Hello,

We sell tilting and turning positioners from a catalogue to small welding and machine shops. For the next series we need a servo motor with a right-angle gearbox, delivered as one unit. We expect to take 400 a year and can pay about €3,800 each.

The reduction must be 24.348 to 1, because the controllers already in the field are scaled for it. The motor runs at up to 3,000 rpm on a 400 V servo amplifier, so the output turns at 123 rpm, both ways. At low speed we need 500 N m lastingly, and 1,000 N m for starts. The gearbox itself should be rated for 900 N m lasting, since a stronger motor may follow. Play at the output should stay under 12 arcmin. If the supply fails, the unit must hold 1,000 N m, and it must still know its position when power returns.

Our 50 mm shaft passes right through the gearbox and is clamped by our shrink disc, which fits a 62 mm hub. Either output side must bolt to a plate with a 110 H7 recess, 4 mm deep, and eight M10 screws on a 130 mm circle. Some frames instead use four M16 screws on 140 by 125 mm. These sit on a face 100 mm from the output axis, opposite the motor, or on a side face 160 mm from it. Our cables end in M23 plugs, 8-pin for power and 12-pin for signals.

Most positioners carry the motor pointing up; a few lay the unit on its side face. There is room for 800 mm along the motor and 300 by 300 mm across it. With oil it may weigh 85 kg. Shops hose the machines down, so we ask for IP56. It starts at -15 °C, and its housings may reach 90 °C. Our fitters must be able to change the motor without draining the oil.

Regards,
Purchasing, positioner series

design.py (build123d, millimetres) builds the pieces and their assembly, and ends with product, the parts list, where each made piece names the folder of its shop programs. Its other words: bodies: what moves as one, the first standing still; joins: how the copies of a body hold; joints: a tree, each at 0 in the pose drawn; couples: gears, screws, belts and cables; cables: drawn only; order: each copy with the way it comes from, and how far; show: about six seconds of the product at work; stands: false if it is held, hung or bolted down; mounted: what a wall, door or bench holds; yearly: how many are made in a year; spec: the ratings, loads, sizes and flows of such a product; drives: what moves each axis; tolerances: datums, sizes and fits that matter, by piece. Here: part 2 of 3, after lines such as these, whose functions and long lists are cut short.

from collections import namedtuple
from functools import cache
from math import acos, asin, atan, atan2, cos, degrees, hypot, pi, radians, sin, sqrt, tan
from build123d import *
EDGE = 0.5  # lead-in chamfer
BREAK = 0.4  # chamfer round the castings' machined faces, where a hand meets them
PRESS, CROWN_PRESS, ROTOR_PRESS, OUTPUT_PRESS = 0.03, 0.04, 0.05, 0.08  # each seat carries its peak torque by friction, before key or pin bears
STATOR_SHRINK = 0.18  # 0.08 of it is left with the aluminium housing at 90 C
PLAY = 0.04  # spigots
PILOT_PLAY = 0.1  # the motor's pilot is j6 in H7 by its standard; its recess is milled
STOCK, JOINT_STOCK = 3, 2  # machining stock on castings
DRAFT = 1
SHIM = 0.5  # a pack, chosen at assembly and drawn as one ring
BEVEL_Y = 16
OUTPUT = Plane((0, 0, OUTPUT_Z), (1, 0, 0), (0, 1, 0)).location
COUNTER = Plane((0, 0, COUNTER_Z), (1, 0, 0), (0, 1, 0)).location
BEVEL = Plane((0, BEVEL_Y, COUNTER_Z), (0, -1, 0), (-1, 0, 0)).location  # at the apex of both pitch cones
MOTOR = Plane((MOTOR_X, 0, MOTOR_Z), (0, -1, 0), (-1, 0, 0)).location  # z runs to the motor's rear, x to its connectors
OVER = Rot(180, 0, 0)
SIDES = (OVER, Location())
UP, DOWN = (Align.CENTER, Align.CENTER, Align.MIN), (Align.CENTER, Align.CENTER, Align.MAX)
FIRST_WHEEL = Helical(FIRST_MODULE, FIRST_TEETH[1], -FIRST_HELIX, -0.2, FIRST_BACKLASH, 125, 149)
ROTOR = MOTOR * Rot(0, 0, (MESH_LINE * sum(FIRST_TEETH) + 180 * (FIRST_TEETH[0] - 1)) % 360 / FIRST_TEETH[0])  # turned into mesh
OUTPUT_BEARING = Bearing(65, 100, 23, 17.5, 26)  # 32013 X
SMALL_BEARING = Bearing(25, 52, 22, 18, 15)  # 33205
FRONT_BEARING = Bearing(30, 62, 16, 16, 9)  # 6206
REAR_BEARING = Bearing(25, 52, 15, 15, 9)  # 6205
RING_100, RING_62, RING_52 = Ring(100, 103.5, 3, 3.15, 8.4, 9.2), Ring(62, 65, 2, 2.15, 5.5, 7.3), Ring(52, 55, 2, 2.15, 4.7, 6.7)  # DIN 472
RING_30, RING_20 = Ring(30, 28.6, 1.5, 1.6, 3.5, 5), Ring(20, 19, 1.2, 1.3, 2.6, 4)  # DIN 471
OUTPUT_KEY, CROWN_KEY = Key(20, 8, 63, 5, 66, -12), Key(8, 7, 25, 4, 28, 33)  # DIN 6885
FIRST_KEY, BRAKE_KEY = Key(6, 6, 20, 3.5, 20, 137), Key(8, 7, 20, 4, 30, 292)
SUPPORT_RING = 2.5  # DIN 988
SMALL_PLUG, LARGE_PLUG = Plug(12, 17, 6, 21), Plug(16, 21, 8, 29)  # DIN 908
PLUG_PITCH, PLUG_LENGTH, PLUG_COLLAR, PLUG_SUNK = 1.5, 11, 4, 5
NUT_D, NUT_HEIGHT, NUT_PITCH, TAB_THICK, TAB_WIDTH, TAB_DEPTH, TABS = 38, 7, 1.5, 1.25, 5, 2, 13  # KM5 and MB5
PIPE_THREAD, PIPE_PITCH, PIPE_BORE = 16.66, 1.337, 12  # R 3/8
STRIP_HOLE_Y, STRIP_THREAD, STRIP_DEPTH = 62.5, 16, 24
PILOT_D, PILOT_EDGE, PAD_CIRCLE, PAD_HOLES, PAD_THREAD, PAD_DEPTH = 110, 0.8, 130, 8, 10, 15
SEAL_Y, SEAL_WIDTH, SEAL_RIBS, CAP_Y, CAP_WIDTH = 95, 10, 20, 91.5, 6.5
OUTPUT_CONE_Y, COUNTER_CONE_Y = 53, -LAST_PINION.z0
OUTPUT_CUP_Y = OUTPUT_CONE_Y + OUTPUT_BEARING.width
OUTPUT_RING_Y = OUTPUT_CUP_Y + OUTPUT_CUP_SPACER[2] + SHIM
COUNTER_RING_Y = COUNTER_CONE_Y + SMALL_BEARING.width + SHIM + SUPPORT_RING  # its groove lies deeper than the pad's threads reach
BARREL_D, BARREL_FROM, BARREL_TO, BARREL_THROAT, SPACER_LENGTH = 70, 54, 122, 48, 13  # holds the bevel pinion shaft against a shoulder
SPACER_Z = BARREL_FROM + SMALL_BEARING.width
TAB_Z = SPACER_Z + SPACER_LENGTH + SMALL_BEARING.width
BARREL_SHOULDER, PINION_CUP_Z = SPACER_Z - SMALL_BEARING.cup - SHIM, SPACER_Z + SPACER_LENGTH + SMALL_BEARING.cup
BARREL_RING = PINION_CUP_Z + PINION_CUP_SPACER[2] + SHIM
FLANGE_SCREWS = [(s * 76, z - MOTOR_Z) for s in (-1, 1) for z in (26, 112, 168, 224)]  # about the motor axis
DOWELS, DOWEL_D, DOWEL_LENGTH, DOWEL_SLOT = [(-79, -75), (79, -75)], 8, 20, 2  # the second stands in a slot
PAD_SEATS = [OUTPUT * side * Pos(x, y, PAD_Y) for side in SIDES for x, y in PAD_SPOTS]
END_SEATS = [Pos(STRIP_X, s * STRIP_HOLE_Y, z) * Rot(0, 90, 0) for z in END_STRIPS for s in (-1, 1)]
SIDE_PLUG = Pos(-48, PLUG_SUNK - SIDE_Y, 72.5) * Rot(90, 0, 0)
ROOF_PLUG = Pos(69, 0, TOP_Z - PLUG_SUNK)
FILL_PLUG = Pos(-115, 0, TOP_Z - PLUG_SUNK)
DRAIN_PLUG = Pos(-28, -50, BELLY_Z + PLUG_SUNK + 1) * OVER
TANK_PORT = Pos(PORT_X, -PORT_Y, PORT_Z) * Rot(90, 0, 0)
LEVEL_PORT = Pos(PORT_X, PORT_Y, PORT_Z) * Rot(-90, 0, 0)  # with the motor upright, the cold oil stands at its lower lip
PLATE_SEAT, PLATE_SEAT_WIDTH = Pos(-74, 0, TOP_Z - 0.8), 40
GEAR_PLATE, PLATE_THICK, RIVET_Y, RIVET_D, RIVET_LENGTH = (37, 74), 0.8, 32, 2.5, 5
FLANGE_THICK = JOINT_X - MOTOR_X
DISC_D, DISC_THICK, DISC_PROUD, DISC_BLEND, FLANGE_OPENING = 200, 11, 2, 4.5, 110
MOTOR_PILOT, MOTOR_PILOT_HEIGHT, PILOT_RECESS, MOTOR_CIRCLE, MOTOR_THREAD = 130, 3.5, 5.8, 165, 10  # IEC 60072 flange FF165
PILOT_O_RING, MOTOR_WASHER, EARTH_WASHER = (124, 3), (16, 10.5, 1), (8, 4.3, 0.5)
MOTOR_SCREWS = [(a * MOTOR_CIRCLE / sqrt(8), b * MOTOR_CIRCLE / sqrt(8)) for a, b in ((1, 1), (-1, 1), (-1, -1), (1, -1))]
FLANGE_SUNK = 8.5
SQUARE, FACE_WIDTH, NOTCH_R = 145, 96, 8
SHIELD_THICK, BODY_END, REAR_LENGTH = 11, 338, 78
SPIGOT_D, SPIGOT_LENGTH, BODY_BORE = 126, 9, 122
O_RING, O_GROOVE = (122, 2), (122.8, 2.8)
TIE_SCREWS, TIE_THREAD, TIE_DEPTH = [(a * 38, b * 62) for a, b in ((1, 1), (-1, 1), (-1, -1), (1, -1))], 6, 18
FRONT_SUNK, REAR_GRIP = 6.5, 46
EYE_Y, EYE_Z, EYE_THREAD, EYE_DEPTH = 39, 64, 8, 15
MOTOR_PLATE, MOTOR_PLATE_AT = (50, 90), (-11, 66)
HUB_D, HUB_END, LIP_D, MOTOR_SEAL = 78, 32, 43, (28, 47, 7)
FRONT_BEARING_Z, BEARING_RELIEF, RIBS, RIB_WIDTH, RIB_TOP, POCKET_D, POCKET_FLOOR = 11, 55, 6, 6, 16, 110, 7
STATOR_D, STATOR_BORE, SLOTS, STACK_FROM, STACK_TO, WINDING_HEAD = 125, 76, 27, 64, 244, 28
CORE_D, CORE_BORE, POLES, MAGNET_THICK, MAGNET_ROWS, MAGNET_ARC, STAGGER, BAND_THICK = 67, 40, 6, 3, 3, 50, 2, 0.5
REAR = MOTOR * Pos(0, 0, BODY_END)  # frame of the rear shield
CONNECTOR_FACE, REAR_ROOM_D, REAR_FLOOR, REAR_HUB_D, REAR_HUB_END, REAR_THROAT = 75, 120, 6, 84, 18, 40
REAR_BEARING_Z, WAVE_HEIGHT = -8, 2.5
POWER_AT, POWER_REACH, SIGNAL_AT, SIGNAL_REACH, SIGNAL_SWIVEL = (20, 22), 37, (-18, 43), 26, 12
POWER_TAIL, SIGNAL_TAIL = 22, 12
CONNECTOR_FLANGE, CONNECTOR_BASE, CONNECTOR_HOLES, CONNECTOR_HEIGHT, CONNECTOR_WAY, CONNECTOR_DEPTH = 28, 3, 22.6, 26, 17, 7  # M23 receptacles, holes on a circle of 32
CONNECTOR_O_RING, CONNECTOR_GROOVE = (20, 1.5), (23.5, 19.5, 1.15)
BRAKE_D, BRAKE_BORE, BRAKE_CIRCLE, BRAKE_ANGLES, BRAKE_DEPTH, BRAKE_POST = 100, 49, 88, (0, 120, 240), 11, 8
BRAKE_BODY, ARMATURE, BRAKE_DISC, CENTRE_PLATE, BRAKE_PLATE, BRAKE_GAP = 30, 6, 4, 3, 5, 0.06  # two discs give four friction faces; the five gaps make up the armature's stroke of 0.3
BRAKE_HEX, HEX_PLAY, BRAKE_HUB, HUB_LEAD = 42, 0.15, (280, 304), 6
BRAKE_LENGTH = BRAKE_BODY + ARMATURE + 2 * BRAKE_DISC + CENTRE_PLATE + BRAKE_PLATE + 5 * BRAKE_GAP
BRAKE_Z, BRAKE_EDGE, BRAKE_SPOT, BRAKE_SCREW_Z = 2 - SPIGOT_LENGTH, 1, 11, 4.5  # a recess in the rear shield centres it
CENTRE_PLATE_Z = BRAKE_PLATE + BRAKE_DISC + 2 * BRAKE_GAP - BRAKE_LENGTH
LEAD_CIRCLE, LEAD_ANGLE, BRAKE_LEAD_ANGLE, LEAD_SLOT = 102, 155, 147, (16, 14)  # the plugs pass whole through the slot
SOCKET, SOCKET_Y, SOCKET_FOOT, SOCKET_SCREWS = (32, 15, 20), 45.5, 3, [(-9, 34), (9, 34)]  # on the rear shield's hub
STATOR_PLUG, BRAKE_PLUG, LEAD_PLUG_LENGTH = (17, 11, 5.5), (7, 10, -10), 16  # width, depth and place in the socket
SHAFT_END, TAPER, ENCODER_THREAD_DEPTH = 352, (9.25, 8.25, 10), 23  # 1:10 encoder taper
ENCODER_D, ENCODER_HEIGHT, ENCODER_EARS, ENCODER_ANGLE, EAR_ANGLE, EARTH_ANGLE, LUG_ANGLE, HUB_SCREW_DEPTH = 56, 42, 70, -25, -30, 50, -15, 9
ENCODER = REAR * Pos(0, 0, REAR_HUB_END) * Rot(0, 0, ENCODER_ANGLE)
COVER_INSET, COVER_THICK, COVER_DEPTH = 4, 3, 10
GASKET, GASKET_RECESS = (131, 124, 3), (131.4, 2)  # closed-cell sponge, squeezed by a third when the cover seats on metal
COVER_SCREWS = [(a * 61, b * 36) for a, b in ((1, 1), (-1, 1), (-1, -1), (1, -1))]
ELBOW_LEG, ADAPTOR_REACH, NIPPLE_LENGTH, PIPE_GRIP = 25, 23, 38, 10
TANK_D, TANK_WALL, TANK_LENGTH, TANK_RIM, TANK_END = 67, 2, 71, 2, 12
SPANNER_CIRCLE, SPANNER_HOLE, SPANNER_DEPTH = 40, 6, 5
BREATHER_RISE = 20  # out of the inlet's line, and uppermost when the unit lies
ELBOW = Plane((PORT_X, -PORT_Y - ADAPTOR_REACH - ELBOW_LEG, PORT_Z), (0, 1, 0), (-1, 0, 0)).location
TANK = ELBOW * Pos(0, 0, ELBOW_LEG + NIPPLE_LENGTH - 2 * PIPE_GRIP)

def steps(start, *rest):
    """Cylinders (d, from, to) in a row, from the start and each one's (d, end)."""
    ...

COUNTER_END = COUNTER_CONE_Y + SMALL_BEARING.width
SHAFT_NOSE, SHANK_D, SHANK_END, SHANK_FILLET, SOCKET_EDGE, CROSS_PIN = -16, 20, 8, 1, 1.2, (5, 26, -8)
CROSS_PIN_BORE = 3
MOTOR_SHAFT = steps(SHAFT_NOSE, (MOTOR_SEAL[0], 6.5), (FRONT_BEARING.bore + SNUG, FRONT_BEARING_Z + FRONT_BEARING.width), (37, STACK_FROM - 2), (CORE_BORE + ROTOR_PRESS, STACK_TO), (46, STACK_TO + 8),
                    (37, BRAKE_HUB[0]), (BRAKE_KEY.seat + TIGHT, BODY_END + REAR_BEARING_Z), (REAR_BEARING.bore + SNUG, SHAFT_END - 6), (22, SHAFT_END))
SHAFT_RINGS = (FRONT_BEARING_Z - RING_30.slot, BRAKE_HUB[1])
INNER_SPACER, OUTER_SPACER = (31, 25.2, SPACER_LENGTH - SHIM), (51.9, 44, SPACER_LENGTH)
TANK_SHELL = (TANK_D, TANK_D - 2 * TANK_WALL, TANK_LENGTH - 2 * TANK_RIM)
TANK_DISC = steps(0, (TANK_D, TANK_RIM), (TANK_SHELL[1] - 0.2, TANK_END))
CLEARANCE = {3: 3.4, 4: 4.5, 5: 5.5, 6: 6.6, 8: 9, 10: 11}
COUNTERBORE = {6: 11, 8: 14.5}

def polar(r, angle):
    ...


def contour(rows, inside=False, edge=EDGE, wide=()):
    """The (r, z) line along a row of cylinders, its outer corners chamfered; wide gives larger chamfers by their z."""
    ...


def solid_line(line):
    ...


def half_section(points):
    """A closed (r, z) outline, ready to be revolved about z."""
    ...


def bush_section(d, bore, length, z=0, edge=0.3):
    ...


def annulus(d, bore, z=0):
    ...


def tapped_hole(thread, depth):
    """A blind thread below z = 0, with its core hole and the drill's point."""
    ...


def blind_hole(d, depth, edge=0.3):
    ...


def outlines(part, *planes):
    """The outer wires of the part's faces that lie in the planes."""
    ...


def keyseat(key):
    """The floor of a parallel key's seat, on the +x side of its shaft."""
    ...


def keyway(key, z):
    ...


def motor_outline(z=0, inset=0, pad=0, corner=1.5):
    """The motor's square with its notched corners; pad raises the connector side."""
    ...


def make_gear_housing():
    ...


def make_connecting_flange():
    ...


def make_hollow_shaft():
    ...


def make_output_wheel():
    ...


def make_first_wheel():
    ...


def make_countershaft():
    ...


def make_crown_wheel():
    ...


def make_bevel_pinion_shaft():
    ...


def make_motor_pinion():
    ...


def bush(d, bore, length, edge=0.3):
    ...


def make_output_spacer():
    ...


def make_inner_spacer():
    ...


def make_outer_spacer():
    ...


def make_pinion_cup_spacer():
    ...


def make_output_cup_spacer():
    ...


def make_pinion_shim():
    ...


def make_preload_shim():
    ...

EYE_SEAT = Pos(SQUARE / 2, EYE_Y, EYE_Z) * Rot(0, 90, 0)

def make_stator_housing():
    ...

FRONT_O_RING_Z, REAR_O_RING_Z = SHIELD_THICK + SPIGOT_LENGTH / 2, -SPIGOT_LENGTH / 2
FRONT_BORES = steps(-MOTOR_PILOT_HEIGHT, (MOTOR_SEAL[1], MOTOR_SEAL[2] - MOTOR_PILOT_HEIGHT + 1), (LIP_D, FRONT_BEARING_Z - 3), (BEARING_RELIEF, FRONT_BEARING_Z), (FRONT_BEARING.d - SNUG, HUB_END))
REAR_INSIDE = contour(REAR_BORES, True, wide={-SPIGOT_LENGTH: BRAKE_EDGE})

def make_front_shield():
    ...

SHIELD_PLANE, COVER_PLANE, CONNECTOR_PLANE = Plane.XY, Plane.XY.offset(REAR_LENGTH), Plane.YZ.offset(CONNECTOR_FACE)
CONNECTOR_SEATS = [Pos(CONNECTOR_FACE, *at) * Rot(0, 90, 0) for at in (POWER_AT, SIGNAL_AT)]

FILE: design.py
CONNECTOR_SCREWS = [(a * CONNECTOR_HOLES / 2, b * CONNECTOR_HOLES / 2) for a, b in ((1, 1), (-1, 1), (-1, -1), (1, -1))]
BRAKE_SCREWS = [polar(BRAKE_CIRCLE / 2, a) for a in BRAKE_ANGLES]
LEAD_WAY = Rot(0, 0, LEAD_ANGLE) * Pos(LEAD_CIRCLE / 2, 0, BRAKE_Z) * Rot(0, 0, 90)
ENCODER_SCREWS = [polar(ENCODER_EARS / 2, ENCODER_ANGLE + EAR_ANGLE + a) for a in (0, 180)]
EARTH_SCREW = polar(ENCODER_EARS / 2, EARTH_ANGLE)


@cache
def rear_shield_casting():
    """The motor's rear section as cast, parted ahead of its joint face."""
    pad, end, slope = CONNECTOR_FACE - SQUARE / 2 + STOCK + 1, REAR_LENGTH + STOCK, tan(radians(DRAFT))
    with BuildPart() as casting:
        loft([motor_outline(z, z * slope, pad, 2) for z in (-STOCK, end)], ruled=True)
        with Locations((0, 0, -STOCK)):
            Cone(SPIGOT_D / 2 + STOCK, SPIGOT_D / 2 + STOCK + 0.5, SPIGOT_LENGTH, align=DOWN)
        with BuildSketch(Plane.XZ) as room:
            throat = REAR_THROAT / 2 - STOCK
            Polygon((0, REAR_FLOOR), (throat - 1, REAR_FLOOR), (throat, REAR_HUB_END + STOCK), (REAR_HUB_D / 2 - 1, REAR_HUB_END + STOCK),
                    (REAR_HUB_D / 2, REAR_FLOOR), (REAR_ROOM_D / 2, REAR_FLOOR), (REAR_ROOM_D / 2 + 2, end), (0, end), align=None)
            fillet([v for v in room.vertices() if v.X > 1 and v.Y < REAR_FLOOR + 1], 3)
        revolve(mode=Mode.SUBTRACT)
    return casting.part


def make_rear_shield():
    spigot = (SPIGOT_D - PLAY) / 2
    with BuildPart() as shield:
        add(rear_shield_casting())
        revolve(half_section([(spigot - EDGE, -SPIGOT_LENGTH), (spigot, EDGE - SPIGOT_LENGTH), (spigot, 0), (SQUARE, 0), (SQUARE, REAR_LENGTH), (LEAD_CIRCLE / 2, REAR_LENGTH), (LEAD_CIRCLE / 2, REAR_HUB_END)]
                             + REAR_INSIDE[::-1]), mode=Mode.INTERSECT)
        extrude(annulus(DISC_D, O_GROOVE[0], REAR_O_RING_Z), O_GROOVE[1] / 2, both=True, mode=Mode.SUBTRACT)
        with Locations(*[(x, y, REAR_LENGTH) for x, y in TIE_SCREWS]):
            CounterBoreHole(CLEARANCE[TIE_THREAD] / 2, COUNTERBORE[TIE_THREAD] / 2, REAR_LENGTH - REAR_GRIP)
        with BuildSketch(LEAD_WAY):
            SlotCenterToCenter(*LEAD_SLOT)
        extrude(amount=REAR_HUB_END, both=True, mode=Mode.SUBTRACT)
        with Locations(*[(x, y, REAR_HUB_END) for x, y in BRAKE_SCREWS]):
            CounterBoreHole(CLEARANCE[5] / 2, BRAKE_SPOT / 2, REAR_HUB_END - BRAKE_SCREW_Z)
        with Locations(*[(x, y, REAR_HUB_END) for x, y in ENCODER_SCREWS + SOCKET_SCREWS]):
            add(tapped_hole(3, HUB_SCREW_DEPTH), mode=Mode.SUBTRACT)
        with Locations((*EARTH_SCREW, REAR_HUB_END)):
            add(tapped_hole(4, HUB_SCREW_DEPTH), mode=Mode.SUBTRACT)
        with Locations(*[(x, y, REAR_LENGTH) for x, y in COVER_SCREWS]):
            add(tapped_hole(4, COVER_DEPTH), mode=Mode.SUBTRACT)
        with Locations((0, 0, REAR_LENGTH)):
            Cylinder(GASKET_RECESS[0] / 2, GASKET_RECESS[1], align=DOWN, mode=Mode.SUBTRACT)
        split(bisect_by=CONNECTOR_PLANE, keep=Keep.BOTTOM)
        chamfer(set(outlines(shield.part, SHIELD_PLANE, COVER_PLANE, CONNECTOR_PLANE).edges()), BREAK)
        with Locations(*CONNECTOR_SEATS):
            Cylinder(CONNECTOR_WAY / 2, CONNECTOR_FACE - LEAD_CIRCLE / 2 + 2, align=DOWN, mode=Mode.SUBTRACT)
            with Locations(*CONNECTOR_SCREWS):
                add(tapped_hole(3, CONNECTOR_DEPTH), mode=Mode.SUBTRACT)
    return shield.part


def make_rear_cover():
    with BuildPart() as cover:
        extrude(motor_outline(inset=COVER_INSET, corner=3), COVER_THICK)
        with Locations(*COVER_SCREWS):
            Hole(CLEARANCE[4] / 2)
    return cover.part


def make_cover_gasket():
    with BuildPart() as gasket:
        extrude(annulus(*GASKET[:2]), GASKET[2])
    return gasket.part


SOCKET_DEPTH = SHANK_END - SHAFT_NOSE + 2


def make_motor_shaft():
    wide, narrow, length = TAPER
    with BuildPart() as shaft:
        revolve(half_section(solid_line(contour(MOTOR_SHAFT))))
        for z in SHAFT_RINGS:
            extrude(annulus(CORE_BORE, RING_30.groove, z), RING_30.slot, mode=Mode.SUBTRACT)
        with Locations(Pos(0, 0, SHAFT_NOSE) * OVER):
            add(blind_hole(SHANK_D, SOCKET_DEPTH, SOCKET_EDGE), mode=Mode.SUBTRACT)
        with Locations((0, 0, SHAFT_END)):
            add(tapped_hole(5, ENCODER_THREAD_DEPTH), mode=Mode.SUBTRACT)
            Cone(narrow / 2 - 0.1, wide / 2, length + 2, align=DOWN, mode=Mode.SUBTRACT)
        with Locations((0, 0, CROSS_PIN[2])):
            Cylinder(CROSS_PIN[0] / 2, CORE_BORE, rotation=(0, 90, 0), mode=Mode.SUBTRACT)
        extrude(keyseat(BRAKE_KEY), BRAKE_KEY.height, mode=Mode.SUBTRACT)
    return shaft.part


# ================================================================ tank and nameplates
def make_tank_shell():
    return bush(*TANK_SHELL)


def make_tank_base():
    with BuildPart() as base:
        revolve(half_section(contour(TANK_DISC) + contour([(PIPE_THREAD, 0, TANK_END)], True, 0)[::-1]))
        with Locations(OVER):
            with PolarLocations(SPANNER_CIRCLE / 2, 4):
                add(blind_hole(SPANNER_HOLE, SPANNER_DEPTH), mode=Mode.SUBTRACT)
    return base.part


def make_tank_lid():
    with BuildPart() as lid:
        revolve(half_section(solid_line(contour(TANK_DISC))))
        with Locations((0, BREATHER_RISE)):
            Hole(SMALL_PLUG.thread / 2)
    return lid.part


def make_gear_nameplate():
    with BuildPart() as plate:
        with BuildSketch():
            RectangleRounded(*GEAR_PLATE, 3)
            with Locations((0, -RIVET_Y), (0, RIVET_Y)):
                Circle(RIVET_D / 2 + 0.25, mode=Mode.SUBTRACT)
        extrude(amount=PLATE_THICK)
    return plate.part


def make_motor_nameplate():
    with BuildPart() as plate:
        with BuildSketch():
            RectangleRounded(*MOTOR_PLATE[::-1], 3)
        extrude(amount=PLATE_THICK)
    return plate.part


# ================================================================ bought: bearings, rings, seals, fasteners
CUP_ANGLE, ROLLER_TAPER = 13, 1.5


def raceway(size, z):
    """Radius of a tapered cup's track; z = 0 is the back of the cone."""
    return size.d / 2 - 0.085 * (size.d - size.bore) - (z - size.width + size.cup) * tan(radians(CUP_ANGLE))


def make_bearing_cup(size):
    face = size.width - size.cup
    with BuildPart() as cup:
        revolve(half_section(contour([(size.d, face, size.width)]) + [(raceway(size, z), z) for z in (size.width, face)]))
    return cup.part


def make_bearing_cone(size):
    # inner ring and rollers as one solid
    lean, big, start = CUP_ANGLE - ROLLER_TAPER, 0.11 * (size.d - size.bore), size.width - size.cup + 1.5
    length = size.cup - 4.5
    centre = (raceway(size, start) - 0.02 - big * cos(radians(lean)), 0, start - big * sin(radians(lean)))
    track, fall = centre[0] - big + 0.3, tan(radians(lean - ROLLER_TAPER))
    with BuildPart() as cone:
        revolve(half_section(contour([(size.bore, 0, size.width)], True)[::-1] + [(track + 1.5, 0), (track + 1.5, start - 2), (track + fall, start - 2), (track - fall * (size.width - start + 1), size.width)]))
        with PolarLocations(0, size.rollers, 180 / size.rollers):
            with Locations(Pos(centre) * Rot(0, -lean, 0) * Rot(0, 0, 180)):
                Cone(big, big - length * tan(radians(ROLLER_TAPER)), length, align=UP)
    return cone.part


def ball_track(size):
    """Radius of the balls' circle, radius of a ball, and the rings' wall."""
    return (size.d + size.bore) / 4, 0.148 * (size.d - size.bore), 0.16 * (size.d - size.bore)


def make_inner_ring(size):
    track, ball, wall = ball_track(size)
    with BuildPart() as ring:
        revolve(bush_section(size.bore + 2 * wall, size.bore, size.width))
        with Locations((0, 0, size.width / 2)):
            Torus(track, ball + 0.03, mode=Mode.SUBTRACT)
    return ring.part


def make_outer_ring(size):
    # with its balls and both shields as one solid
    track, ball, wall = ball_track(size)
    with BuildPart() as ring:
        revolve(bush_section(size.d, size.d - 2 * wall, size.width))
        for z in (0.5, size.width - 1):
            extrude(annulus(size.d - wall, size.bore + 2 * wall + 0.1, z), 0.5)
        with Locations((0, 0, size.width / 2)):
            with PolarLocations(track, size.rollers):
                Sphere(ball, rotation=(0, 0, 180))
    return ring.part


def make_retaining_ring(size):
    """Widest at its back, and tapering to the two lugs."""
    way, offset = 1 if size.groove < size.seat else -1, 0.3 * size.radial
    free, lug = size.groove / 2 + way * (size.radial - offset), (size.lug - abs(size.groove - size.seat) / 2) / 2
    eyes = size.seat / 2 + way * lug
    gap = degrees((size.thick + 2) / eyes) * (1 if way > 0 else 2)
    with BuildPart() as ring:
        with BuildSketch():
            for (r, y), mode in zip(sorted(((size.groove / 2, 0), (free, -way * offset)), reverse=True), (Mode.ADD, Mode.SUBTRACT)):
                with Locations((0, y)):
                    Circle(r, mode=mode)
            Polygon((0, 0), polar(size.seat, 90 - gap), polar(size.seat, 90 + gap), align=None, mode=Mode.SUBTRACT)
            with Locations(*[Rot(0, 0, 90 + s * gap) * Pos(eyes, 0) for s in (-1, 1)]):
                Circle(lug)
                Rectangle(lug + 0.4, 2 * lug, align=(Align.MAX if way > 0 else Align.MIN, Align.CENTER))
                Circle(lug / 2, mode=Mode.SUBTRACT)
        extrude(amount=size.thick)
    return ring.part


def make_shim(d, bore, thick=SHIM):
    return bush(d, bore, thick, 0)


def make_key(key):
    with BuildPart() as bar:
        extrude(keyseat(key), key.height)
        chamfer(bar.faces().sort_by(Axis.X)[-1].edges(), 0.3)
    return bar.part


def make_slotted_nut():
    with BuildPart() as nut:
        revolve(half_section([(SMALL_BEARING.bore / 2, 0), (16, 0), (NUT_D / 2, 1.7), (NUT_D / 2, NUT_HEIGHT), (SMALL_BEARING.bore / 2, NUT_HEIGHT)]))
        with PolarLocations(NUT_D / 2, 4):
            Box(2 * TAB_DEPTH, TAB_WIDTH, NUT_HEIGHT, align=UP, mode=Mode.SUBTRACT)
    return nut.part


def make_tab_washer():
    with BuildPart() as washer:
        with BuildSketch():
            add(annulus(32, SMALL_BEARING.bore + 0.1))
            with PolarLocations(16, TABS):
                Rectangle(1.4, TAB_WIDTH - 0.3)
            with Locations((17, 0)):
                Rectangle(3, TAB_WIDTH - 0.3)
            with Locations((SMALL_BEARING.bore / 2 + 0.1, 0)):
                Rectangle(2 * TAB_DEPTH, TAB_WIDTH - 0.2)
        extrude(amount=TAB_THICK)
        with Locations(*[Rot(0, 0, 360 * k / TABS) * Pos(16, 0, TAB_THICK - 0.05) * Rot(0, -25, 0) for k in range(1, TABS)]):
            Box(4.8, TAB_WIDTH - 0.3, TAB_THICK, align=(Align.MIN, Align.CENTER, Align.MAX))
        with Locations((18.5 - TAB_THICK / 2, 0, 0)):  # the tab that locks the nut
            Box(TAB_THICK, TAB_WIDTH - 0.3, 5, align=UP)
    return washer.part


def make_shaft_seal(shaft, d, width, ribs=0):
    """DIN 3760, the air side at z = 0; the lip is drawn 0.15 into the shaft."""
    r, rim = shaft / 2, d / 2
    with BuildPart() as seal:
        revolve(half_section([(r + 0.3, 1), (r + 3, 1), (r + 4, 0), (rim - 0.5, 0), (rim, 0.5), (rim, width - 1), (rim - 0.5, width), (rim - 2.5, width), (rim - 2.5, 2.5), (r + 3.5, 2.5),
                              (r + 3.5, width - 1), (r + 1, width - 1), (r - 0.15, width - 2), (r - 0.15, width - 2.6), (r + 1, 2.5)]))
        if ribs:
            extrude(annulus(d - 4.5, d - 6), 0.4, mode=Mode.SUBTRACT)
            with PolarLocations((r + rim) / 2 + 1.5, ribs):
                Box(7, 0.8, 0.6, align=UP, mode=Mode.SUBTRACT)
    return seal.part


def make_sealing_cap():
    with BuildPart() as cap:
        revolve(half_section(solid_line(contour([(SMALL_BEARING.d, -CAP_WIDTH, 0)]))))
        with Locations((0, 0, -2)):
            Cylinder(SMALL_BEARING.d / 2 - 2.5, CAP_WIDTH, align=DOWN, mode=Mode.SUBTRACT)
    return cap.part


def make_thread_protector(thread, dish):
    with BuildPart() as cup:
        revolve(half_section([(0, -5), (thread / 2, -5), (thread / 2, 0), (thread / 2 + 0.8, 0), (thread / 2 + 0.8, 0.4), (thread / 2 - 0.6, 0.4), (thread / 2 - 1.5, -dish), (0, -dish)]))
    return cup.part


def hexagon(flats, z=0, rotation=0):
    with BuildSketch(Plane.XY.offset(z)) as outline:
        RegularPolygon(flats / 2, 6, major_radius=False, rotation=rotation)
    return outline.sketch


def make_oil_plug(size):
    with BuildPart() as plug:
        revolve(half_section(solid_line(contour(steps(-PLUG_LENGTH, (size.thread, 0), (size.collar, PLUG_COLLAR))))))
        extrude(hexagon(size.socket, PLUG_COLLAR), -7, mode=Mode.SUBTRACT)
    return plug.part


def make_cap_screw(d, length):
    head, socket = {3: (5.5, 2.5), 4: (7, 3), 5: (8.5, 4), 6: (10, 5), 8: (13, 6), 10: (16, 8)}[d]  # ISO 4762
    with BuildPart() as screw:
        Cylinder(d / 2, length, align=DOWN)
        Cylinder(head / 2, d, align=UP)
        rims = screw.edges().filter_by(GeomType.CIRCLE).sort_by(Axis.Z)
        chamfer([rims[0], rims[-1]], min(d / 10, 0.6))
        extrude(hexagon(socket, d), -0.55 * d, mode=Mode.SUBTRACT)
    return screw.part


def make_pin(d, length):
    with BuildPart() as pin:
        Cylinder(d / 2, length, align=UP)
        chamfer(pin.edges().filter_by(GeomType.CIRCLE), d / 10)
    return pin.part


def make_cross_pin():
    # ISO 8750, 5.25 to 5.5 across when free; it is drawn as it sits in its hole, with its coils as one wall
    return bush(CROSS_PIN[0], CROSS_PIN_BORE, CROSS_PIN[1])


def make_drive_rivet():
    with BuildPart() as rivet:
        Cylinder(RIVET_D / 2, RIVET_LENGTH, align=DOWN)
        Cylinder(2.3, 1.5, align=UP)
        fillet(rivet.edges().sort_by(Axis.Z)[-1], 1.3)
    return rivet.part


def make_eyebolt():
    with BuildPart() as eye:  # DIN 580 M8
        revolve(half_section([(0, -13), (EYE_THREAD / 2, -13), (EYE_THREAD / 2, 0), (10, 0), (10, 3.5), (7, 6), (0, 6)]))
        with Locations((0, 0, 18.2)):
            Torus(14, 4, rotation=(0, 90, 0))
    return eye.part


def make_o_ring(bore, cord):
    # drawn round, into the faces that squeeze it
    with BuildPart() as ring:
        Torus((bore + cord) / 2, cord / 2)
    return ring.part


def make_wave_spring():
    # Presses the rear bearing's outer ring forward. Free it is 4 high; it is drawn 0.3 higher than its room
    r, thick = REAR_BEARING.d / 2 - 0.4, 0.5
    wave = [(r * (k - 2) / 2, (WAVE_HEIGHT + 0.3 - thick) * (k % 2) - 0.15) for k in range(5)]
    with BuildPart() as spring:
        with BuildSketch(Plane.XZ):
            with BuildLine():
                for lift in (0, thick):
                    for (x0, z0), (x1, z1) in zip(wave, wave[1:]):
                        Spline((x0, z0 + lift), (x1, z1 + lift), tangents=((1, 0), (1, 0)))
                for x, z in (wave[0], wave[-1]):
                    Line((x, z), (x, z + thick))
            make_face()
        extrude(amount=r, both=True)
        extrude(annulus(2 * r - 0.2, 43, -1), 2 * WAVE_HEIGHT, mode=Mode.INTERSECT)
    return spring.part


# ================================================================ bought: pipe fittings
def make_pipe_adaptor():
    with BuildPart() as adaptor:
        extrude(hexagon(22, 2, 90), ADAPTOR_REACH - 5)
        revolve(half_section(solid_line(contour([(26, 2, ADAPTOR_REACH - 3)], edge=2.2))), mode=Mode.INTERSECT)
        revolve(half_section(solid_line(contour(steps(-PLUG_LENGTH, (LARGE_PLUG.thread, 0), (23, 2), (PIPE_THREAD, ADAPTOR_REACH + PIPE_GRIP))))))
        Hole(PIPE_BORE / 2 - 1)
    return adaptor.part


def make_elbow():
    """EN 10242 A1 3/8: the legs run from the origin along +x and +z."""
    with BuildPart() as elbow:
        with BuildLine(Plane.XZ) as path:
            FilletPolyline((0, ELBOW_LEG), (0, 0), (ELBOW_LEG, 0), radius=13)
        with BuildSketch(Plane.XY.offset(ELBOW_LEG)):
            Circle(11.5)
            Rectangle(23.8, 1.5)  # seam of its mould
            Circle(PIPE_BORE / 2, mode=Mode.SUBTRACT)
        sweep(path=path.wire())
        for mouth in (Pos(0, 0, ELBOW_LEG), Pos(ELBOW_LEG, 0, 0) * Rot(0, 90, 0)):
            with BuildPart(mode=Mode.PRIVATE) as bead:
                Cylinder(13.2, 6, align=DOWN)
                fillet(bead.edges().filter_by(GeomType.CIRCLE), 1.5)
            with Locations(mouth):
                add(bead.part)
                Cylinder(PIPE_THREAD / 2, PIPE_GRIP + 1.5, align=DOWN, mode=Mode.SUBTRACT)
    return elbow.part


def make_pipe_nipple():
    return bush(PIPE_THREAD, PIPE_BORE, NIPPLE_LENGTH)


def make_breather():
    # its sprung ball, which holds the oil back up to 0.2 bar, isn't drawn
    with BuildPart() as breather:
        extrude(hexagon(17), 6)
        revolve(half_section(solid_line(contour(steps(-8, (SMALL_PLUG.thread, 1), (9, 9.5), (13, 13))))))
        with Locations((0, 0, 9)):
            Cylinder(2, 20, align=DOWN, mode=Mode.SUBTRACT)
        with Locations((0, 0, 7.7)):
            Cylinder(1, 20, rotation=(90, 0, 0), mode=Mode.SUBTRACT)
    return breather.part


# ================================================================ bought: the motor's electric parts
def slot_outlines(z, inset=0):
    with BuildSketch(Plane.XY.offset(z)) as slots:
        with PolarLocations(STATOR_BORE / 2, SLOTS):
            Polygon((1.5 + inset, inset - 2.2), (15 - inset, inset - 3.7), (15 - inset, 3.7 - inset), (1.5 + inset, 2.2 - inset), align=None)
    return slots.sketch


def make_stator_stack():
    with BuildPart() as stack:
        revolve(bush_section(STATOR_D + STATOR_SHRINK, STATOR_BORE, STACK_TO - STACK_FROM, STACK_FROM))
        extrude(slot_outlines(STACK_FROM), STACK_TO - STACK_FROM, mode=Mode.SUBTRACT)
        with PolarLocations(STATOR_BORE / 2, SLOTS):
            Box(4, 2, STACK_TO, align=UP, mode=Mode.SUBTRACT)
    return stack.part


def make_stator_winding():
    with BuildPart() as winding:
        with BuildSketch(Plane.XZ):
            with Locations(*[((STATOR_D + STATOR_BORE) / 4 - 1.5, z) for z in (STACK_FROM - WINDING_HEAD / 2 - 1, STACK_TO + WINDING_HEAD / 2 + 1)]):
                RectangleRounded(19, WINDING_HEAD - 2, 3)
        revolve()
        extrude(slot_outlines(STACK_FROM - 6, 0.25), STACK_TO - STACK_FROM + 12)
    return winding.part


def make_rotor_core():
    return bush(CORE_D, CORE_BORE, STACK_TO - STACK_FROM, EDGE)


def make_magnet():
    with BuildPart() as magnet:
        revolve(bush_section(CORE_D + 2 * MAGNET_THICK, CORE_D, (STACK_TO - STACK_FROM) / MAGNET_ROWS - 1, 0.5, 0), revolution_arc=MAGNET_ARC)
    return magnet.part


def make_rotor_band():
    return bush(CORE_D + 2 * (MAGNET_THICK + BAND_THICK), CORE_D + 2 * MAGNET_THICK, STACK_TO - STACK_FROM, 0)


BRAKE_COIL = (80, 64, 22)


def make_brake_body():
    # coil body, three posts and end plate, z = 0 at its mounting face; the springs inside aren't drawn
    with BuildPart() as body:
        revolve(bush_section(BRAKE_D - PILOT_PLAY, BRAKE_BORE, BRAKE_BODY, -BRAKE_BODY))
        Cylinder(REAR_BEARING.d / 2 + 1, 2, align=DOWN, mode=Mode.SUBTRACT)
        extrude(annulus(*BRAKE_COIL[:2], -BRAKE_BODY), BRAKE_COIL[2], mode=Mode.SUBTRACT)
        revolve(bush_section(BRAKE_D, BRAKE_BORE, BRAKE_PLATE, -BRAKE_LENGTH))
        with Locations(Rot(0, 0, BRAKE_LEAD_ANGLE) * Pos(LEAD_CIRCLE / 2, 0, -BRAKE_BODY / 2)):  # lead outlet
            Box(7, 8, 8, align=DOWN)
        with Locations(*BRAKE_SCREWS):
            Cylinder(BRAKE_POST / 2, BRAKE_LENGTH, align=DOWN)
            add(tapped_hole(5, BRAKE_DEPTH), mode=Mode.SUBTRACT)
    return body.part


def make_brake_coil():
    return bush(*BRAKE_COIL, 0)


def make_brake_plate(thick):
    """Armature or centre plate; they slide on the posts."""
    with BuildPart() as plate:
        revolve(bush_section(BRAKE_D, BRAKE_BORE, thick))
        with Locations(*BRAKE_SCREWS):
            Hole((BRAKE_POST + PLAY) / 2)
    return plate.part


def make_brake_disc():
    with BuildPart() as disc:
        Cylinder((BRAKE_CIRCLE - BRAKE_POST - 1) / 2, BRAKE_DISC, align=UP)
        extrude(hexagon(BRAKE_HEX + HEX_PLAY), BRAKE_DISC, mode=Mode.SUBTRACT)
        chamfer(disc.faces().sort_by(Axis.Z)[0].inner_wires()[0].edges(), EDGE)
    return disc.part


def make_brake_hub():
    """Its rear end runs out into a cone that is smaller than the flats, and centres the discs."""
    (start, end), corner = BRAKE_HUB, BRAKE_HEX / 2 + 2.5
    with BuildPart() as hub:
        extrude(hexagon(BRAKE_HEX, start), end - start)
        revolve(half_section([(corner - EDGE, start), (corner, start + EDGE), (corner, end - HUB_LEAD), (BRAKE_HEX / 2 - 1.5, end), *contour([(BRAKE_KEY.seat, start, end)], True)[::-1]]), mode=Mode.INTERSECT)
        extrude(keyway(BRAKE_KEY, start), end - start, mode=Mode.SUBTRACT)
    return hub.part


ENCODER_NOSE = SHAFT_END - BODY_END - REAR_HUB_END  # the motor shaft's end, in the encoder's frame
ENCODER_SCREW_Z, BOARD_Z, EAR_THICK, PLUG_END, LUG_THICK = 26, 24, 0.6, 30.5, 0.8
CASE_Z, SPRING_RING, SPRING_Z, SPRING_STUD, EAR_CRANK_D = 3, (52, 44), 1.2, 3, 60


def make_encoder_body():
    """Case on two studs of its spring plate, whose two cranked ears are screwed to the rear shield. The plate's ring stands free, so that the case follows the shaft's end."""
    # the spring steel plate and the case as one solid
    r = ENCODER_D / 2
    with BuildPart() as body:
        with BuildSketch():
            SlotCenterToCenter(ENCODER_EARS, 10, rotation=EAR_ANGLE)
            Circle(SPRING_RING[1] / 2, mode=Mode.SUBTRACT)
            with PolarLocations(ENCODER_EARS / 2, 2, EAR_ANGLE):
                Circle(CLEARANCE[3] / 2, mode=Mode.SUBTRACT)
        extrude(amount=SPRING_Z + EAR_THICK)
        Cylinder(EAR_CRANK_D / 2 - EAR_THICK, SPRING_Z, align=UP, mode=Mode.SUBTRACT)
        extrude(annulus(2 * ENCODER_EARS, EAR_CRANK_D, EAR_THICK), SPRING_Z, mode=Mode.SUBTRACT)
        extrude(annulus(*SPRING_RING, SPRING_Z), EAR_THICK)
        with Locations((0, 0, SPRING_Z)):
            with PolarLocations(sum(SPRING_RING) / 4, 2, EAR_ANGLE + 90):
                Cylinder(SPRING_STUD / 2, CASE_Z - SPRING_Z, align=UP)
        revolve(half_section([(6.05, CASE_Z), (r, CASE_Z), (r, ENCODER_HEIGHT - 2), (r - 2, ENCODER_HEIGHT), (5.5, ENCODER_HEIGHT), (5.5, ENCODER_HEIGHT - 1.5),
                              (r - 3, ENCODER_HEIGHT - 1.5), (r - 1.5, ENCODER_HEIGHT - 3), (r - 1.5, BOARD_Z), (r - 3, BOARD_Z), (r - 3, 17), (6.05, 17)]))
        with Locations((r, 0, BOARD_Z + 1.6)):
            Box(10, 16, 7, align=UP, mode=Mode.SUBTRACT)
    return body.part


def make_encoder_shaft():
    """Taper, hollow spindle and code disc."""
    wide, narrow, length = TAPER
    with BuildPart() as shaft:
        revolve(half_section([(2.65, ENCODER_NOSE - length), (narrow / 2, ENCODER_NOSE - length), (wide / 2, ENCODER_NOSE), (wide / 2, 1), (6, 1), (6, 19), (21, 19), (21, 20), (6, 20), (6, ENCODER_SCREW_Z), (2.65, ENCODER_SCREW_Z)]))
    return shaft.part


def make_encoder_board():
    with BuildPart() as board:
        extrude(annulus(ENCODER_D - 3, 15, BOARD_Z), 1.6)
        with Locations((0, 0, BOARD_Z + 1.6)):
            with PolarLocations(17, 3, 90, 270):
                Box(8, 8, 1.4, align=UP)
            with Locations((21, 0)):  # 12-pin socket
                Box(7, 15, 6.5, align=UP)
            with Locations((23, 0, 0.75)):
                Box(7, 13, 5, align=UP, mode=Mode.SUBTRACT)
        with Locations((-17, 0, BOARD_Z)):  # scanning head
            Box(7, 9, 3, align=DOWN)
    return board.part


def make_encoder_plug():
    with BuildPart() as plug:
        with Locations((PLUG_END - 5.5, 0, BOARD_Z + 2.35)):
            Box(11, 13 + PRESS, 5 + PRESS, align=UP)
    return plug.part


def make_lead_sleeve():
    with BuildPart() as sleeve:
        with BuildSketch():
            SlotCenterToCenter(*LEAD_SLOT)
            SlotCenterToCenter(LEAD_SLOT[0], LEAD_SLOT[1] - 1, mode=Mode.SUBTRACT)
        extrude(amount=REAR_FLOOR + 3 - BRAKE_Z)
    return sleeve.part


def plug_outline(size, grip=0):
    """On the floor of its pocket in the lead socket; one clipped corner keys it."""
    width, depth, x = size
    with BuildSketch(Plane.XY.offset(SOCKET[2] - LEAD_PLUG_LENGTH / 2)) as outline:
        with Locations((x, SOCKET_Y)):
            Rectangle(width + grip, depth + grip)
        chamfer(outline.vertices().group_by(Axis.Y)[0].sort_by(Axis.X)[-1], 2)
    return outline.sketch

def make_lead_socket():
    # Takes the stator's and the brake's plug, and the power connector's leads in spring terminals at its side; contacts and latches aren't drawn
    with BuildPart() as socket:
        with Locations((0, SOCKET_Y)):
            Box(*SOCKET, align=UP)
            Box(SOCKET[0] - 7, SOCKET[1], SOCKET_FOOT, align=(Align.CENTER, Align.MAX, Align.MIN))
        with Locations(*SOCKET_SCREWS):
            Hole(CLEARANCE[3] / 2)
        for size in (STATOR_PLUG, BRAKE_PLUG):
            extrude(plug_outline(size), LEAD_PLUG_LENGTH, mode=Mode.SUBTRACT)
    return socket.part


def make_lead_plug(size):
    with BuildPart() as plug:
        extrude(plug_outline(size, PRESS), LEAD_PLUG_LENGTH)
        chamfer(plug.faces().sort_by(Axis.Z)[0].edges(), EDGE)
    return plug.part


def make_earth_lug():
    with BuildPart() as lug:
        extrude(annulus(8, 4.3), LUG_THICK)
        with Locations((5.5, 0)):
            Box(5, 3.6, LUG_THICK, align=UP)
        with Locations((9, 0, 2)):
            Cylinder(1.9, 6, rotation=(0, 90, 0))
    return lug.part


MOUTH_DEPTH, MOUTH_BORE, INSERT_COLLAR, LEAD_ROOM = 14, 20.5, (22.5, 2), 14


def make_receptacle(reach, tail, swivel=0):
    """Angled, swivelling M23 shell on a square flange; its mouth looks along +x."""
    with BuildPart() as shell:
        with BuildSketch():
            RectangleRounded(CONNECTOR_FLANGE, CONNECTOR_FLANGE, 3)
            with Locations(*CONNECTOR_SCREWS):
                Circle(CLEARANCE[3] / 2, mode=Mode.SUBTRACT)
        extrude(amount=CONNECTOR_BASE)
        revolve(half_section(solid_line(contour(steps(1, (21, 7), (24.5, 12), (23, CONNECTOR_HEIGHT))))))
        with BuildPart() as head:
            with BuildSketch(Plane(Rot(0, 0, swivel) * Pos(0, 0, CONNECTOR_HEIGHT) * Plane.XZ.location)):
                Polygon((-11, -12), (10, -12), (10, 12), (8 - tail, 12), (-tail, 4), (-tail, -3), align=None)
            extrude(amount=9.5, both=True)
            fillet(head.edges(), 3)
        with Locations(Rot(0, 0, swivel) * Pos(0, 0, CONNECTOR_HEIGHT) * Rot(0, 90, 0)):
            add(Solid.revolve(half_section(solid_line(contour(steps(-4, (22.6, reach - 16), (25, reach - 11), (23, reach))))).face(), 360, Axis.Z))
            with Locations((0, 0, reach)):
                Cylinder(MOUTH_BORE / 2, MOUTH_DEPTH, align=DOWN, mode=Mode.SUBTRACT)
            with Locations((0, 0, reach - MOUTH_DEPTH)):
                Cylinder(INSERT_COLLAR[0] / 2, INSERT_COLLAR[1], align=UP, mode=Mode.SUBTRACT)
        Cylinder(CONNECTOR_WAY / 2, LEAD_ROOM, align=UP, mode=Mode.SUBTRACT)
        extrude(annulus(*CONNECTOR_GROOVE[:2]), CONNECTOR_GROOVE[2], mode=Mode.SUBTRACT)
    return shell.part


def make_insert(pins):
    """Contact carrier with its pins (x, y, d) and keying rib; z = 0 is the mouth."""
    with BuildPart() as insert:
        Cylinder(MOUTH_BORE / 2, MOUTH_DEPTH, align=DOWN)
        with Locations((0, 0, -MOUTH_DEPTH)):
            Cylinder(INSERT_COLLAR[0] / 2, INSERT_COLLAR[1], align=UP)
        Cylinder(MOUTH_BORE / 2 - 1, MOUTH_DEPTH - 4, align=DOWN, mode=Mode.SUBTRACT)
        for x, y, d in [*pins, (0, 1.2 - MOUTH_BORE / 2, 1.6)]:
            with Locations((x, y, -2)):
                Cylinder(d / 2, MOUTH_DEPTH - 4, align=DOWN)
    return insert.part


POWER_PINS = [(0, 0, 2), *[(*polar(6, a), 2) for a in (20, 90, 160)], *[(*polar(6, a), 1) for a in (215, 250, 290, 325)]]
SIGNAL_PINS = [*[(*polar(6.5, 10 + 40 * k), 1) for k in range(9)], *[(*polar(2.5, 90 + 120 * k), 1) for k in range(3)]]

# ================================================================ assembly
BRAKE, HUB_TOP = REAR * Pos(0, 0, BRAKE_Z), REAR * Pos(0, 0, REAR_HUB_END)
POWER, SIGNAL = (REAR * seat for seat in CONNECTOR_SEATS)
LUG = REAR * Pos(*EARTH_SCREW, REAR_HUB_END) * Rot(0, 0, LUG_ANGLE)


def at(frame, z):
    return frame * Pos(0, 0, z)


if __name__ == "__main__":
    output_bearings = [at(OUTPUT * side, OUTPUT_CONE_Y) for side in SIDES]
    small_bearings = [*[at(COUNTER * side, COUNTER_CONE_Y) for side in SIDES], at(BEVEL, BARREL_FROM), at(BEVEL, TAB_Z) * OVER]
    magnets = [at(ROTOR, STACK_FROM + row * (STACK_TO - STACK_FROM) / MAGNET_ROWS) * Rot(0, 0, 360 * k / POLES + row * STAGGER) for row in range(MAGNET_ROWS) for k in range(POLES)]
    output_cone, output_cup = make_bearing_cone(OUTPUT_BEARING), make_bearing_cup(OUTPUT_BEARING)
    small_cone, small_cup = make_bearing_cone(SMALL_BEARING), make_bearing_cup(SMALL_BEARING)
    output_shim, small_shim, support_ring = make_shim(99.8, 80), make_shim(51.8, 42), make_shim(51.8, 42, SUPPORT_RING)
    ring_100, ring_52, ring_30 = (make_retaining_ring(size) for size in (RING_100, RING_52, RING_30))
    output_seal, sealing_cap = make_shaft_seal(OUTPUT_BEARING.bore, OUTPUT_BEARING.d, SEAL_WIDTH, SEAL_RIBS), make_sealing_cap()
    small_plug, large_plug = make_oil_plug(SMALL_PLUG), make_oil_plug(LARGE_PLUG)
    pad_protector, strip_protector = make_thread_protector(PAD_THREAD, 0.5), make_thread_protector(STRIP_THREAD, 4)
    dowel, rivet, o_ring, magnet = make_pin(DOWEL_D, DOWEL_LENGTH), make_drive_rivet(), make_o_ring((O_GROOVE[0] + SPIGOT_D) / 2 - O_RING[1], O_RING[1]), make_magnet()
    cup_spacer, pinion_shim, brake_disc = make_output_cup_spacer(), make_pinion_shim(), make_brake_disc()
    motor_washer, connector_o_ring = make_shim(*MOTOR_WASHER), make_o_ring(*CONNECTOR_O_RING)
    m3x8, m4x12, m5x20, m6x20, m6x60, m8x20, m10x22 = (make_cap_screw(*size) for size in ((3, 8), (4, 12), (5, 20), (6, 20), (6, 60), (8, 20), (10, 22)))
    assembly = Compound(children=[
        Location() * make_gear_housing(),  # Gear housing-1
        MOTOR * make_connecting_flange(),  # Connecting flange-1
        *[MOTOR * Pos(x, y, -FLANGE_SUNK) * m8x20 for x, y in FLANGE_SCREWS],  # Flange screw
        *[MOTOR * Pos(x, y, -FLANGE_THICK - DOWEL_LENGTH / 2) * dowel for x, y in DOWELS],  # Dowel
        *[seat * small_plug for seat in (SIDE_PLUG, ROOF_PLUG, DRAIN_PLUG)],  # Small oil plug
        *[seat * large_plug for seat in (FILL_PLUG, LEVEL_PORT)],  # Large oil plug
        *[seat * pad_protector for seat in PAD_SEATS],  # Pad thread protector
        *[seat * strip_protector for seat in END_SEATS],  # Strip thread protector
        PLATE_SEAT * make_gear_nameplate(),  # Gear nameplate-1
        *[PLATE_SEAT * Pos(0, s * RIVET_Y, PLATE_THICK) * rivet for s in (-1, 1)],  # Drive rivet
        OUTPUT * make_hollow_shaft(),  # Hollow shaft-1
        OUTPUT * make_output_wheel(),  # Output wheel-1
        OUTPUT * make_key(OUTPUT_KEY),  # Output key-1
        at(OUTPUT, -OUTPUT_CONE_Y) * make_output_spacer(),  # Output spacer-1
        *[place * output_cone for place in output_bearings],  # Output bearing cone
        *[place * output_cup for place in output_bearings],  # Output bearing cup
        *[at(OUTPUT * side, OUTPUT_CUP_Y) * cup_spacer for side in SIDES],  # Output cup spacer
        *[at(OUTPUT * side, OUTPUT_RING_Y - SHIM) * output_shim for side in SIDES],  # Output shim
        *[at(OUTPUT * side, OUTPUT_RING_Y) * ring_100 for side in SIDES],  # Circlip 100
        *[at(OUTPUT * side, SEAL_Y) * OVER * output_seal for side in SIDES],  # Output seal
        COUNTER * make_countershaft(),  # Countershaft-1
        at(COUNTER, BEVEL_Y) * make_crown_wheel(),  # Crown wheel-1
        COUNTER * make_key(CROWN_KEY),  # Crown key-1
        *[place * small_cone for place in small_bearings],  # Small bearing cone
        *[place * small_cup for place in small_bearings],  # Small bearing cup
        *[at(COUNTER * side, COUNTER_END) * small_shim for side in SIDES],  # Countershaft shim
        *[at(COUNTER * side, COUNTER_END + SHIM) * support_ring for side in SIDES],  # Support ring
        *[at(COUNTER * side, COUNTER_RING_Y) * ring_52 for side in SIDES],  # Circlip 52
        *[at(COUNTER * side, CAP_Y) * sealing_cap for side in SIDES],  # Sealing cap
        BEVEL * make_bevel_pinion_shaft(),  # Bevel pinion shaft-1
        at(BEVEL, SPACER_Z) * make_inner_spacer(),  # Inner spacer-1
        at(BEVEL, SPACER_Z + INNER_SPACER[2]) * make_preload_shim(),  # Preload shim-1
        at(BEVEL, SPACER_Z) * make_outer_spacer(),  # Outer spacer-1
        at(BEVEL, PINION_CUP_Z) * make_pinion_cup_spacer(),  # Pinion cup spacer-1
        *[at(BEVEL, z) * pinion_shim for z in (BARREL_SHOULDER, BARREL_RING - SHIM)],  # Pinion shim
        at(BEVEL, BARREL_RING) * ring_52,  # Circlip 52-3
        at(BEVEL, TAB_Z) * make_tab_washer(),  # Tab washer-1
        at(BEVEL, TAB_Z + TAB_THICK) * make_slotted_nut(),  # Slotted nut-1
        BEVEL * make_key(FIRST_KEY),  # First wheel key-1
        BEVEL * make_first_wheel(),  # First wheel-1
        at(BEVEL, FIRST_WHEEL.z1) * make_retaining_ring(RING_20),  # Circlip 20-1
        MOTOR * make_front_shield(),  # Front shield-1
        MOTOR * make_stator_housing(),  # Stator housing-1
        REAR * make_rear_shield(),  # Rear shield-1
        at(REAR, REAR_LENGTH - (GASKET[2] + GASKET_RECESS[1]) / 2) * make_cover_gasket(),  # Cover gasket-1
        at(REAR, REAR_LENGTH) * make_rear_cover(),  # Rear cover-1
        *[place * o_ring for place in (at(MOTOR, FRONT_O_RING_Z), at(REAR, REAR_O_RING_Z))],  # Shield O-ring
        at(MOTOR, -(MOTOR_PILOT_HEIGHT + PILOT_RECESS) / 2) * make_o_ring(*PILOT_O_RING),  # Pilot O-ring-1
        *[MOTOR * Pos(x, y, SHIELD_THICK) * motor_washer for x, y in MOTOR_SCREWS],  # Motor washer
        *[MOTOR * Pos(x, y, SHIELD_THICK + MOTOR_WASHER[2]) * m10x22 for x, y in MOTOR_SCREWS],  # Motor screw
        *[MOTOR * Pos(x, y, FRONT_SUNK) * OVER * m6x20 for x, y in TIE_SCREWS],  # Front shield screw
        *[REAR * Pos(x, y, REAR_GRIP) * m6x60 for x, y in TIE_SCREWS],  # Rear shield screw
        *[REAR * Pos(x, y, REAR_LENGTH + COVER_THICK) * m4x12 for x, y in COVER_SCREWS],  # Cover screw
        MOTOR * EYE_SEAT * make_eyebolt(),  # Eyebolt-1
        MOTOR * Pos(SQUARE / 2, *MOTOR_PLATE_AT) * Rot(0, 90, 0) * make_motor_nameplate(),  # Motor nameplate-1
        MOTOR * make_stator_stack(),  # Stator stack-1
        MOTOR * make_stator_winding(),  # Stator winding-1
        REAR * LEAD_WAY * make_lead_sleeve(),  # Lead sleeve-1
        HUB_TOP * make_lead_socket(),  # Lead socket-1
        *[HUB_TOP * Pos(x, y, SOCKET_FOOT) * m3x8 for x, y in SOCKET_SCREWS],  # Lead socket screw
        HUB_TOP * make_lead_plug(STATOR_PLUG),  # Stator plug-1
        HUB_TOP * make_lead_plug(BRAKE_PLUG),  # Brake plug-1
        ROTOR * make_motor_shaft(),  # Motor shaft-1
        ROTOR * make_motor_pinion(),  # Motor pinion-1
        ROTOR * Pos(-CROSS_PIN[1] / 2, 0, CROSS_PIN[2]) * Rot(0, 90, 0) * make_cross_pin(),  # Cross pin-1
        at(ROTOR, STACK_FROM) * make_rotor_core(),  # Rotor core-1
        *[place * magnet for place in magnets],  # Rotor magnet
        at(ROTOR, STACK_FROM) * make_rotor_band(),  # Rotor band-1
        at(MOTOR, FRONT_BORES[0][2]) * OVER * make_shaft_seal(*MOTOR_SEAL),  # Motor seal-1
        at(MOTOR, FRONT_BEARING_Z) * make_inner_ring(FRONT_BEARING),  # Front bearing inner ring-1
        at(MOTOR, FRONT_BEARING_Z) * make_outer_ring(FRONT_BEARING),  # Front bearing outer ring-1
        at(MOTOR, FRONT_BEARING_Z + FRONT_BEARING.width) * make_retaining_ring(RING_62),  # Circlip 62-1
        *[at(ROTOR, z) * ring_30 for z in (FRONT_BEARING_Z - RING_30.thick, BRAKE_HUB[1])],  # Circlip 30
        at(REAR, REAR_BEARING_Z) * make_inner_ring(REAR_BEARING),  # Rear bearing inner ring-1
        at(REAR, REAR_BEARING_Z) * make_outer_ring(REAR_BEARING),  # Rear bearing outer ring-1
        at(REAR, REAR_BEARING_Z + REAR_BEARING.width) * make_wave_spring(),  # Wave washer-1
        BRAKE * make_brake_body(),  # Brake body-1
        at(BRAKE, -BRAKE_BODY) * make_brake_coil(),  # Brake coil-1
        at(BRAKE, -BRAKE_BODY - BRAKE_GAP - ARMATURE) * make_brake_plate(ARMATURE),  # Brake armature-1
        at(BRAKE, CENTRE_PLATE_Z) * make_brake_plate(CENTRE_PLATE),  # Brake centre plate-1
        *[at(ROTOR, BODY_END + BRAKE_Z + CENTRE_PLATE_Z + z) * brake_disc for z in (-BRAKE_GAP - BRAKE_DISC, CENTRE_PLATE + BRAKE_GAP)],  # Brake disc
        ROTOR * make_brake_hub(),  # Brake hub-1
        ROTOR * make_key(BRAKE_KEY),  # Brake key-1
        *[REAR * Pos(x, y, BRAKE_SCREW_Z) * m5x20 for x, y in BRAKE_SCREWS],  # Brake screw
        ENCODER * make_encoder_body(),  # Encoder body-1
        ENCODER * make_encoder_shaft(),  # Encoder shaft-1
        ENCODER * make_encoder_board(),  # Encoder board-1
        ENCODER * make_encoder_plug(),  # Encoder plug-1
        at(ENCODER, ENCODER_SCREW_Z) * make_cap_screw(5, 50),  # Encoder centre screw-1
        *[REAR * Pos(x, y, REAR_HUB_END + EAR_THICK) * m3x8 for x, y in ENCODER_SCREWS],  # Encoder screw
        LUG * make_earth_lug(),  # Earth lug-1
        at(LUG, LUG_THICK) * make_shim(*EARTH_WASHER),  # Earth washer-1
        at(LUG, LUG_THICK + EARTH_WASHER[2]) * make_cap_screw(4, 8),  # Earth screw-1
        POWER * make_receptacle(POWER_REACH, POWER_TAIL),  # Power connector-1
        POWER * Pos(POWER_REACH, 0, CONNECTOR_HEIGHT) * Rot(0, 90, 0) * make_insert(POWER_PINS),  # Power insert-1
        SIGNAL * make_receptacle(SIGNAL_REACH, SIGNAL_TAIL, -SIGNAL_SWIVEL),  # Feedback connector-1
        SIGNAL * Rot(0, 0, -SIGNAL_SWIVEL) * Pos(SIGNAL_REACH, 0, CONNECTOR_HEIGHT) * Rot(0, 90, 0) * make_insert(SIGNAL_PINS),  # Feedback insert-1
        *[at(seat, CONNECTOR_GROOVE[2] / 2) * connector_o_ring for seat in (POWER, SIGNAL)],  # Connector O-ring
        *[seat * Pos(x, y, CONNECTOR_BASE) * m3x8 for seat in (POWER, SIGNAL) for x, y in CONNECTOR_SCREWS],  # Connector screw
        TANK_PORT * make_pipe_adaptor(),  # Pipe adaptor-1
        ELBOW * make_elbow(),  # Pipe elbow-1
        at(ELBOW, ELBOW_LEG - PIPE_GRIP) * make_pipe_nipple(),  # Pipe nipple-1
        TANK * make_tank_base(),  # Tank base-1
        at(TANK, TANK_RIM) * make_tank_shell(),  # Tank shell-1
        at(TANK, TANK_LENGTH) * OVER * make_tank_lid(),  # Tank lid-1
        TANK * Pos(0, -BREATHER_RISE, TANK_LENGTH) * make_breather(),  # Breather-1
    ])


def copies(name, count, first=1):
    return [f"{name}-{k}" for k in range(first, first + count)]


def thread(male, d, pitch, start, end):
    start, end = ((0, 0, p) if isinstance(p, (int, float)) else p for p in (start, end))
    return {"male": male, "d": d, "pitch": pitch, "from": start, "to": end}


def bought(name, material, finish, grams=None, **more):
    return {"bought": name, "material": material, "finish": finish, **({"grams": grams} if grams else {}), **more}


def fits(*seats, ra=0.8):
    """Tolerances of a round piece: each seat (d, from, to) with its band on the size as drawn."""
    return {"general": "ISO 2768-mK", "features": [{"at": [0, d / 2, (z0 + z1) / 2], "size": band, "ra": ra} for (d, z0, z1), band in seats]}


def put(names, way, travel, **more):
    return {"put": [names] if isinstance(names, str) else names, "from": way, "travel": travel, **more}


def cable(d, colour, *stations):
    """A lead through (point, direction) pairs in the rear shield's frame."""
    plane = Plane(REAR)
    return {"d": d, "finish": f"{colour} plastic",
            "through": [["frame", tuple(plane.from_local_coords(p)), tuple((plane.from_local_coords(way) - plane.origin).normalized())] for p, way in stations]}


def power_leads(d, colour, start, angle, arch, pole, terminal, contact):
    """One lead runs back beside the brake, through the slot and in a slack arch to its plug; the other goes on from the socket to the power connector."""
    (x, y), (plug_x, plug_y) = polar(LEAD_CIRCLE / 2 + 2, angle), (pole[0], SOCKET_Y + pole[1])
    top, end_y, end_z = REAR_HUB_END + SOCKET[2] + LEAD_PLUG_LENGTH / 2, POWER_AT[0] + contact[0], POWER_AT[1] + contact[1]
    return [cable(d, colour, ((x, y, start), ABOVE), ((x, y, top), ABOVE), (((x + plug_x) / 2, (y + plug_y) / 2, top + arch), (plug_x - x, plug_y - y, 0)), ((plug_x, plug_y, top), BELOW)),
            cable(d, colour, ((SOCKET[0] / 2, SOCKET_Y + terminal, end_z), AHEAD), ((REAR_ROOM_D / 2 - 8, end_y, end_z), AHEAD), ((CONNECTOR_FACE + LEAD_ROOM, end_y, end_z), AHEAD))]


PAINT = "#25292a paint"
GEAR_STEEL = "case-hardening steel 16MnCr5"
MADE = {
    "Gear housing": ("cast iron", PAINT), "Connecting flange": ("cast iron", PAINT),
    "Hollow shaft": ("alloy steel 42CrMo4", "steel"), "Output wheel": (GEAR_STEEL, "steel"), "Output spacer": ("structural steel S355", "steel"),
    "Countershaft": (GEAR_STEEL, "steel"), "Crown wheel": (GEAR_STEEL, "steel"), "Bevel pinion shaft": (GEAR_STEEL, "steel"),
    "Inner spacer": ("structural steel S355", "steel"), "Outer spacer": ("structural steel S355", "steel"), "Pinion shim": ("steel DC01", "steel"),
    "Pinion cup spacer": ("structural steel S355", "steel"), "Output cup spacer": ("structural steel S355", "steel"), "Preload shim": ("steel DC01", "steel"),
    "First wheel": (GEAR_STEEL, "steel"), "Motor pinion": (GEAR_STEEL, "steel"), "Motor shaft": ("steel C45", "steel"),
    "Front shield": ("aluminium A356", PAINT), "Stator housing": ("aluminium 6063-T6", PAINT), "Rear shield": ("aluminium A356", PAINT),
    "Rear cover": ("aluminium 5052-H32", PAINT), "Cover gasket": ("foam", "black rubber"),
    "Tank shell": ("mild steel S235", PAINT), "Tank base": ("mild steel S235", PAINT), "Tank lid": ("mild steel S235", PAINT),
    "Gear nameplate": ("aluminium 5052-H32", "aluminium"), "Motor nameplate": ("aluminium 5052-H32", "aluminium"),
}
RACE, CLIP = ("bearing steel 100Cr6", "steel"), ("spring steel", "blackened steel")
OUTPUT_ROLLERS, SMALL_ROLLERS = "tapered roller bearing 32013 X 65x100x23", "tapered roller bearing 33205 25x52x22"
FRONT_BALLS, REAR_BALLS = "deep groove ball bearing 6206-2Z/C3 30x62x16", "deep groove ball bearing 6205-2Z/C3 25x52x15"
STATOR_UNIT = "frameless servo motor stator 125x76x180, three-phase 400 V, 6 poles, 22 N m, with PTC thermistor"
ROTOR_UNIT = "frameless servo motor rotor 74x40x180, 6 poles NdFeB, banded"
BRAKE_UNIT = "spring-applied twin-disc holding brake 50 N m, 24 V 30 W"  # holds 1,200 N m at the output
ENCODER_UNIT = "multi-turn absolute encoder 56 mm, 1:10 taper shaft, 7 to 12 V"
POWER_UNIT, SIGNAL_UNIT = "M23 angled power receptacle, 8 pins, 630 V 30 A", "M23 angled signal receptacle, 12 pins"
NEAR, FAR, BACK, AHEAD, ABOVE, BELOW = (0, -1, 0), (0, 1, 0), (-1, 0, 0), (1, 0, 0), (0, 0, 1), (0, 0, -1)
ROTOR_SIDE = tuple(Plane(ROTOR).x_dir)
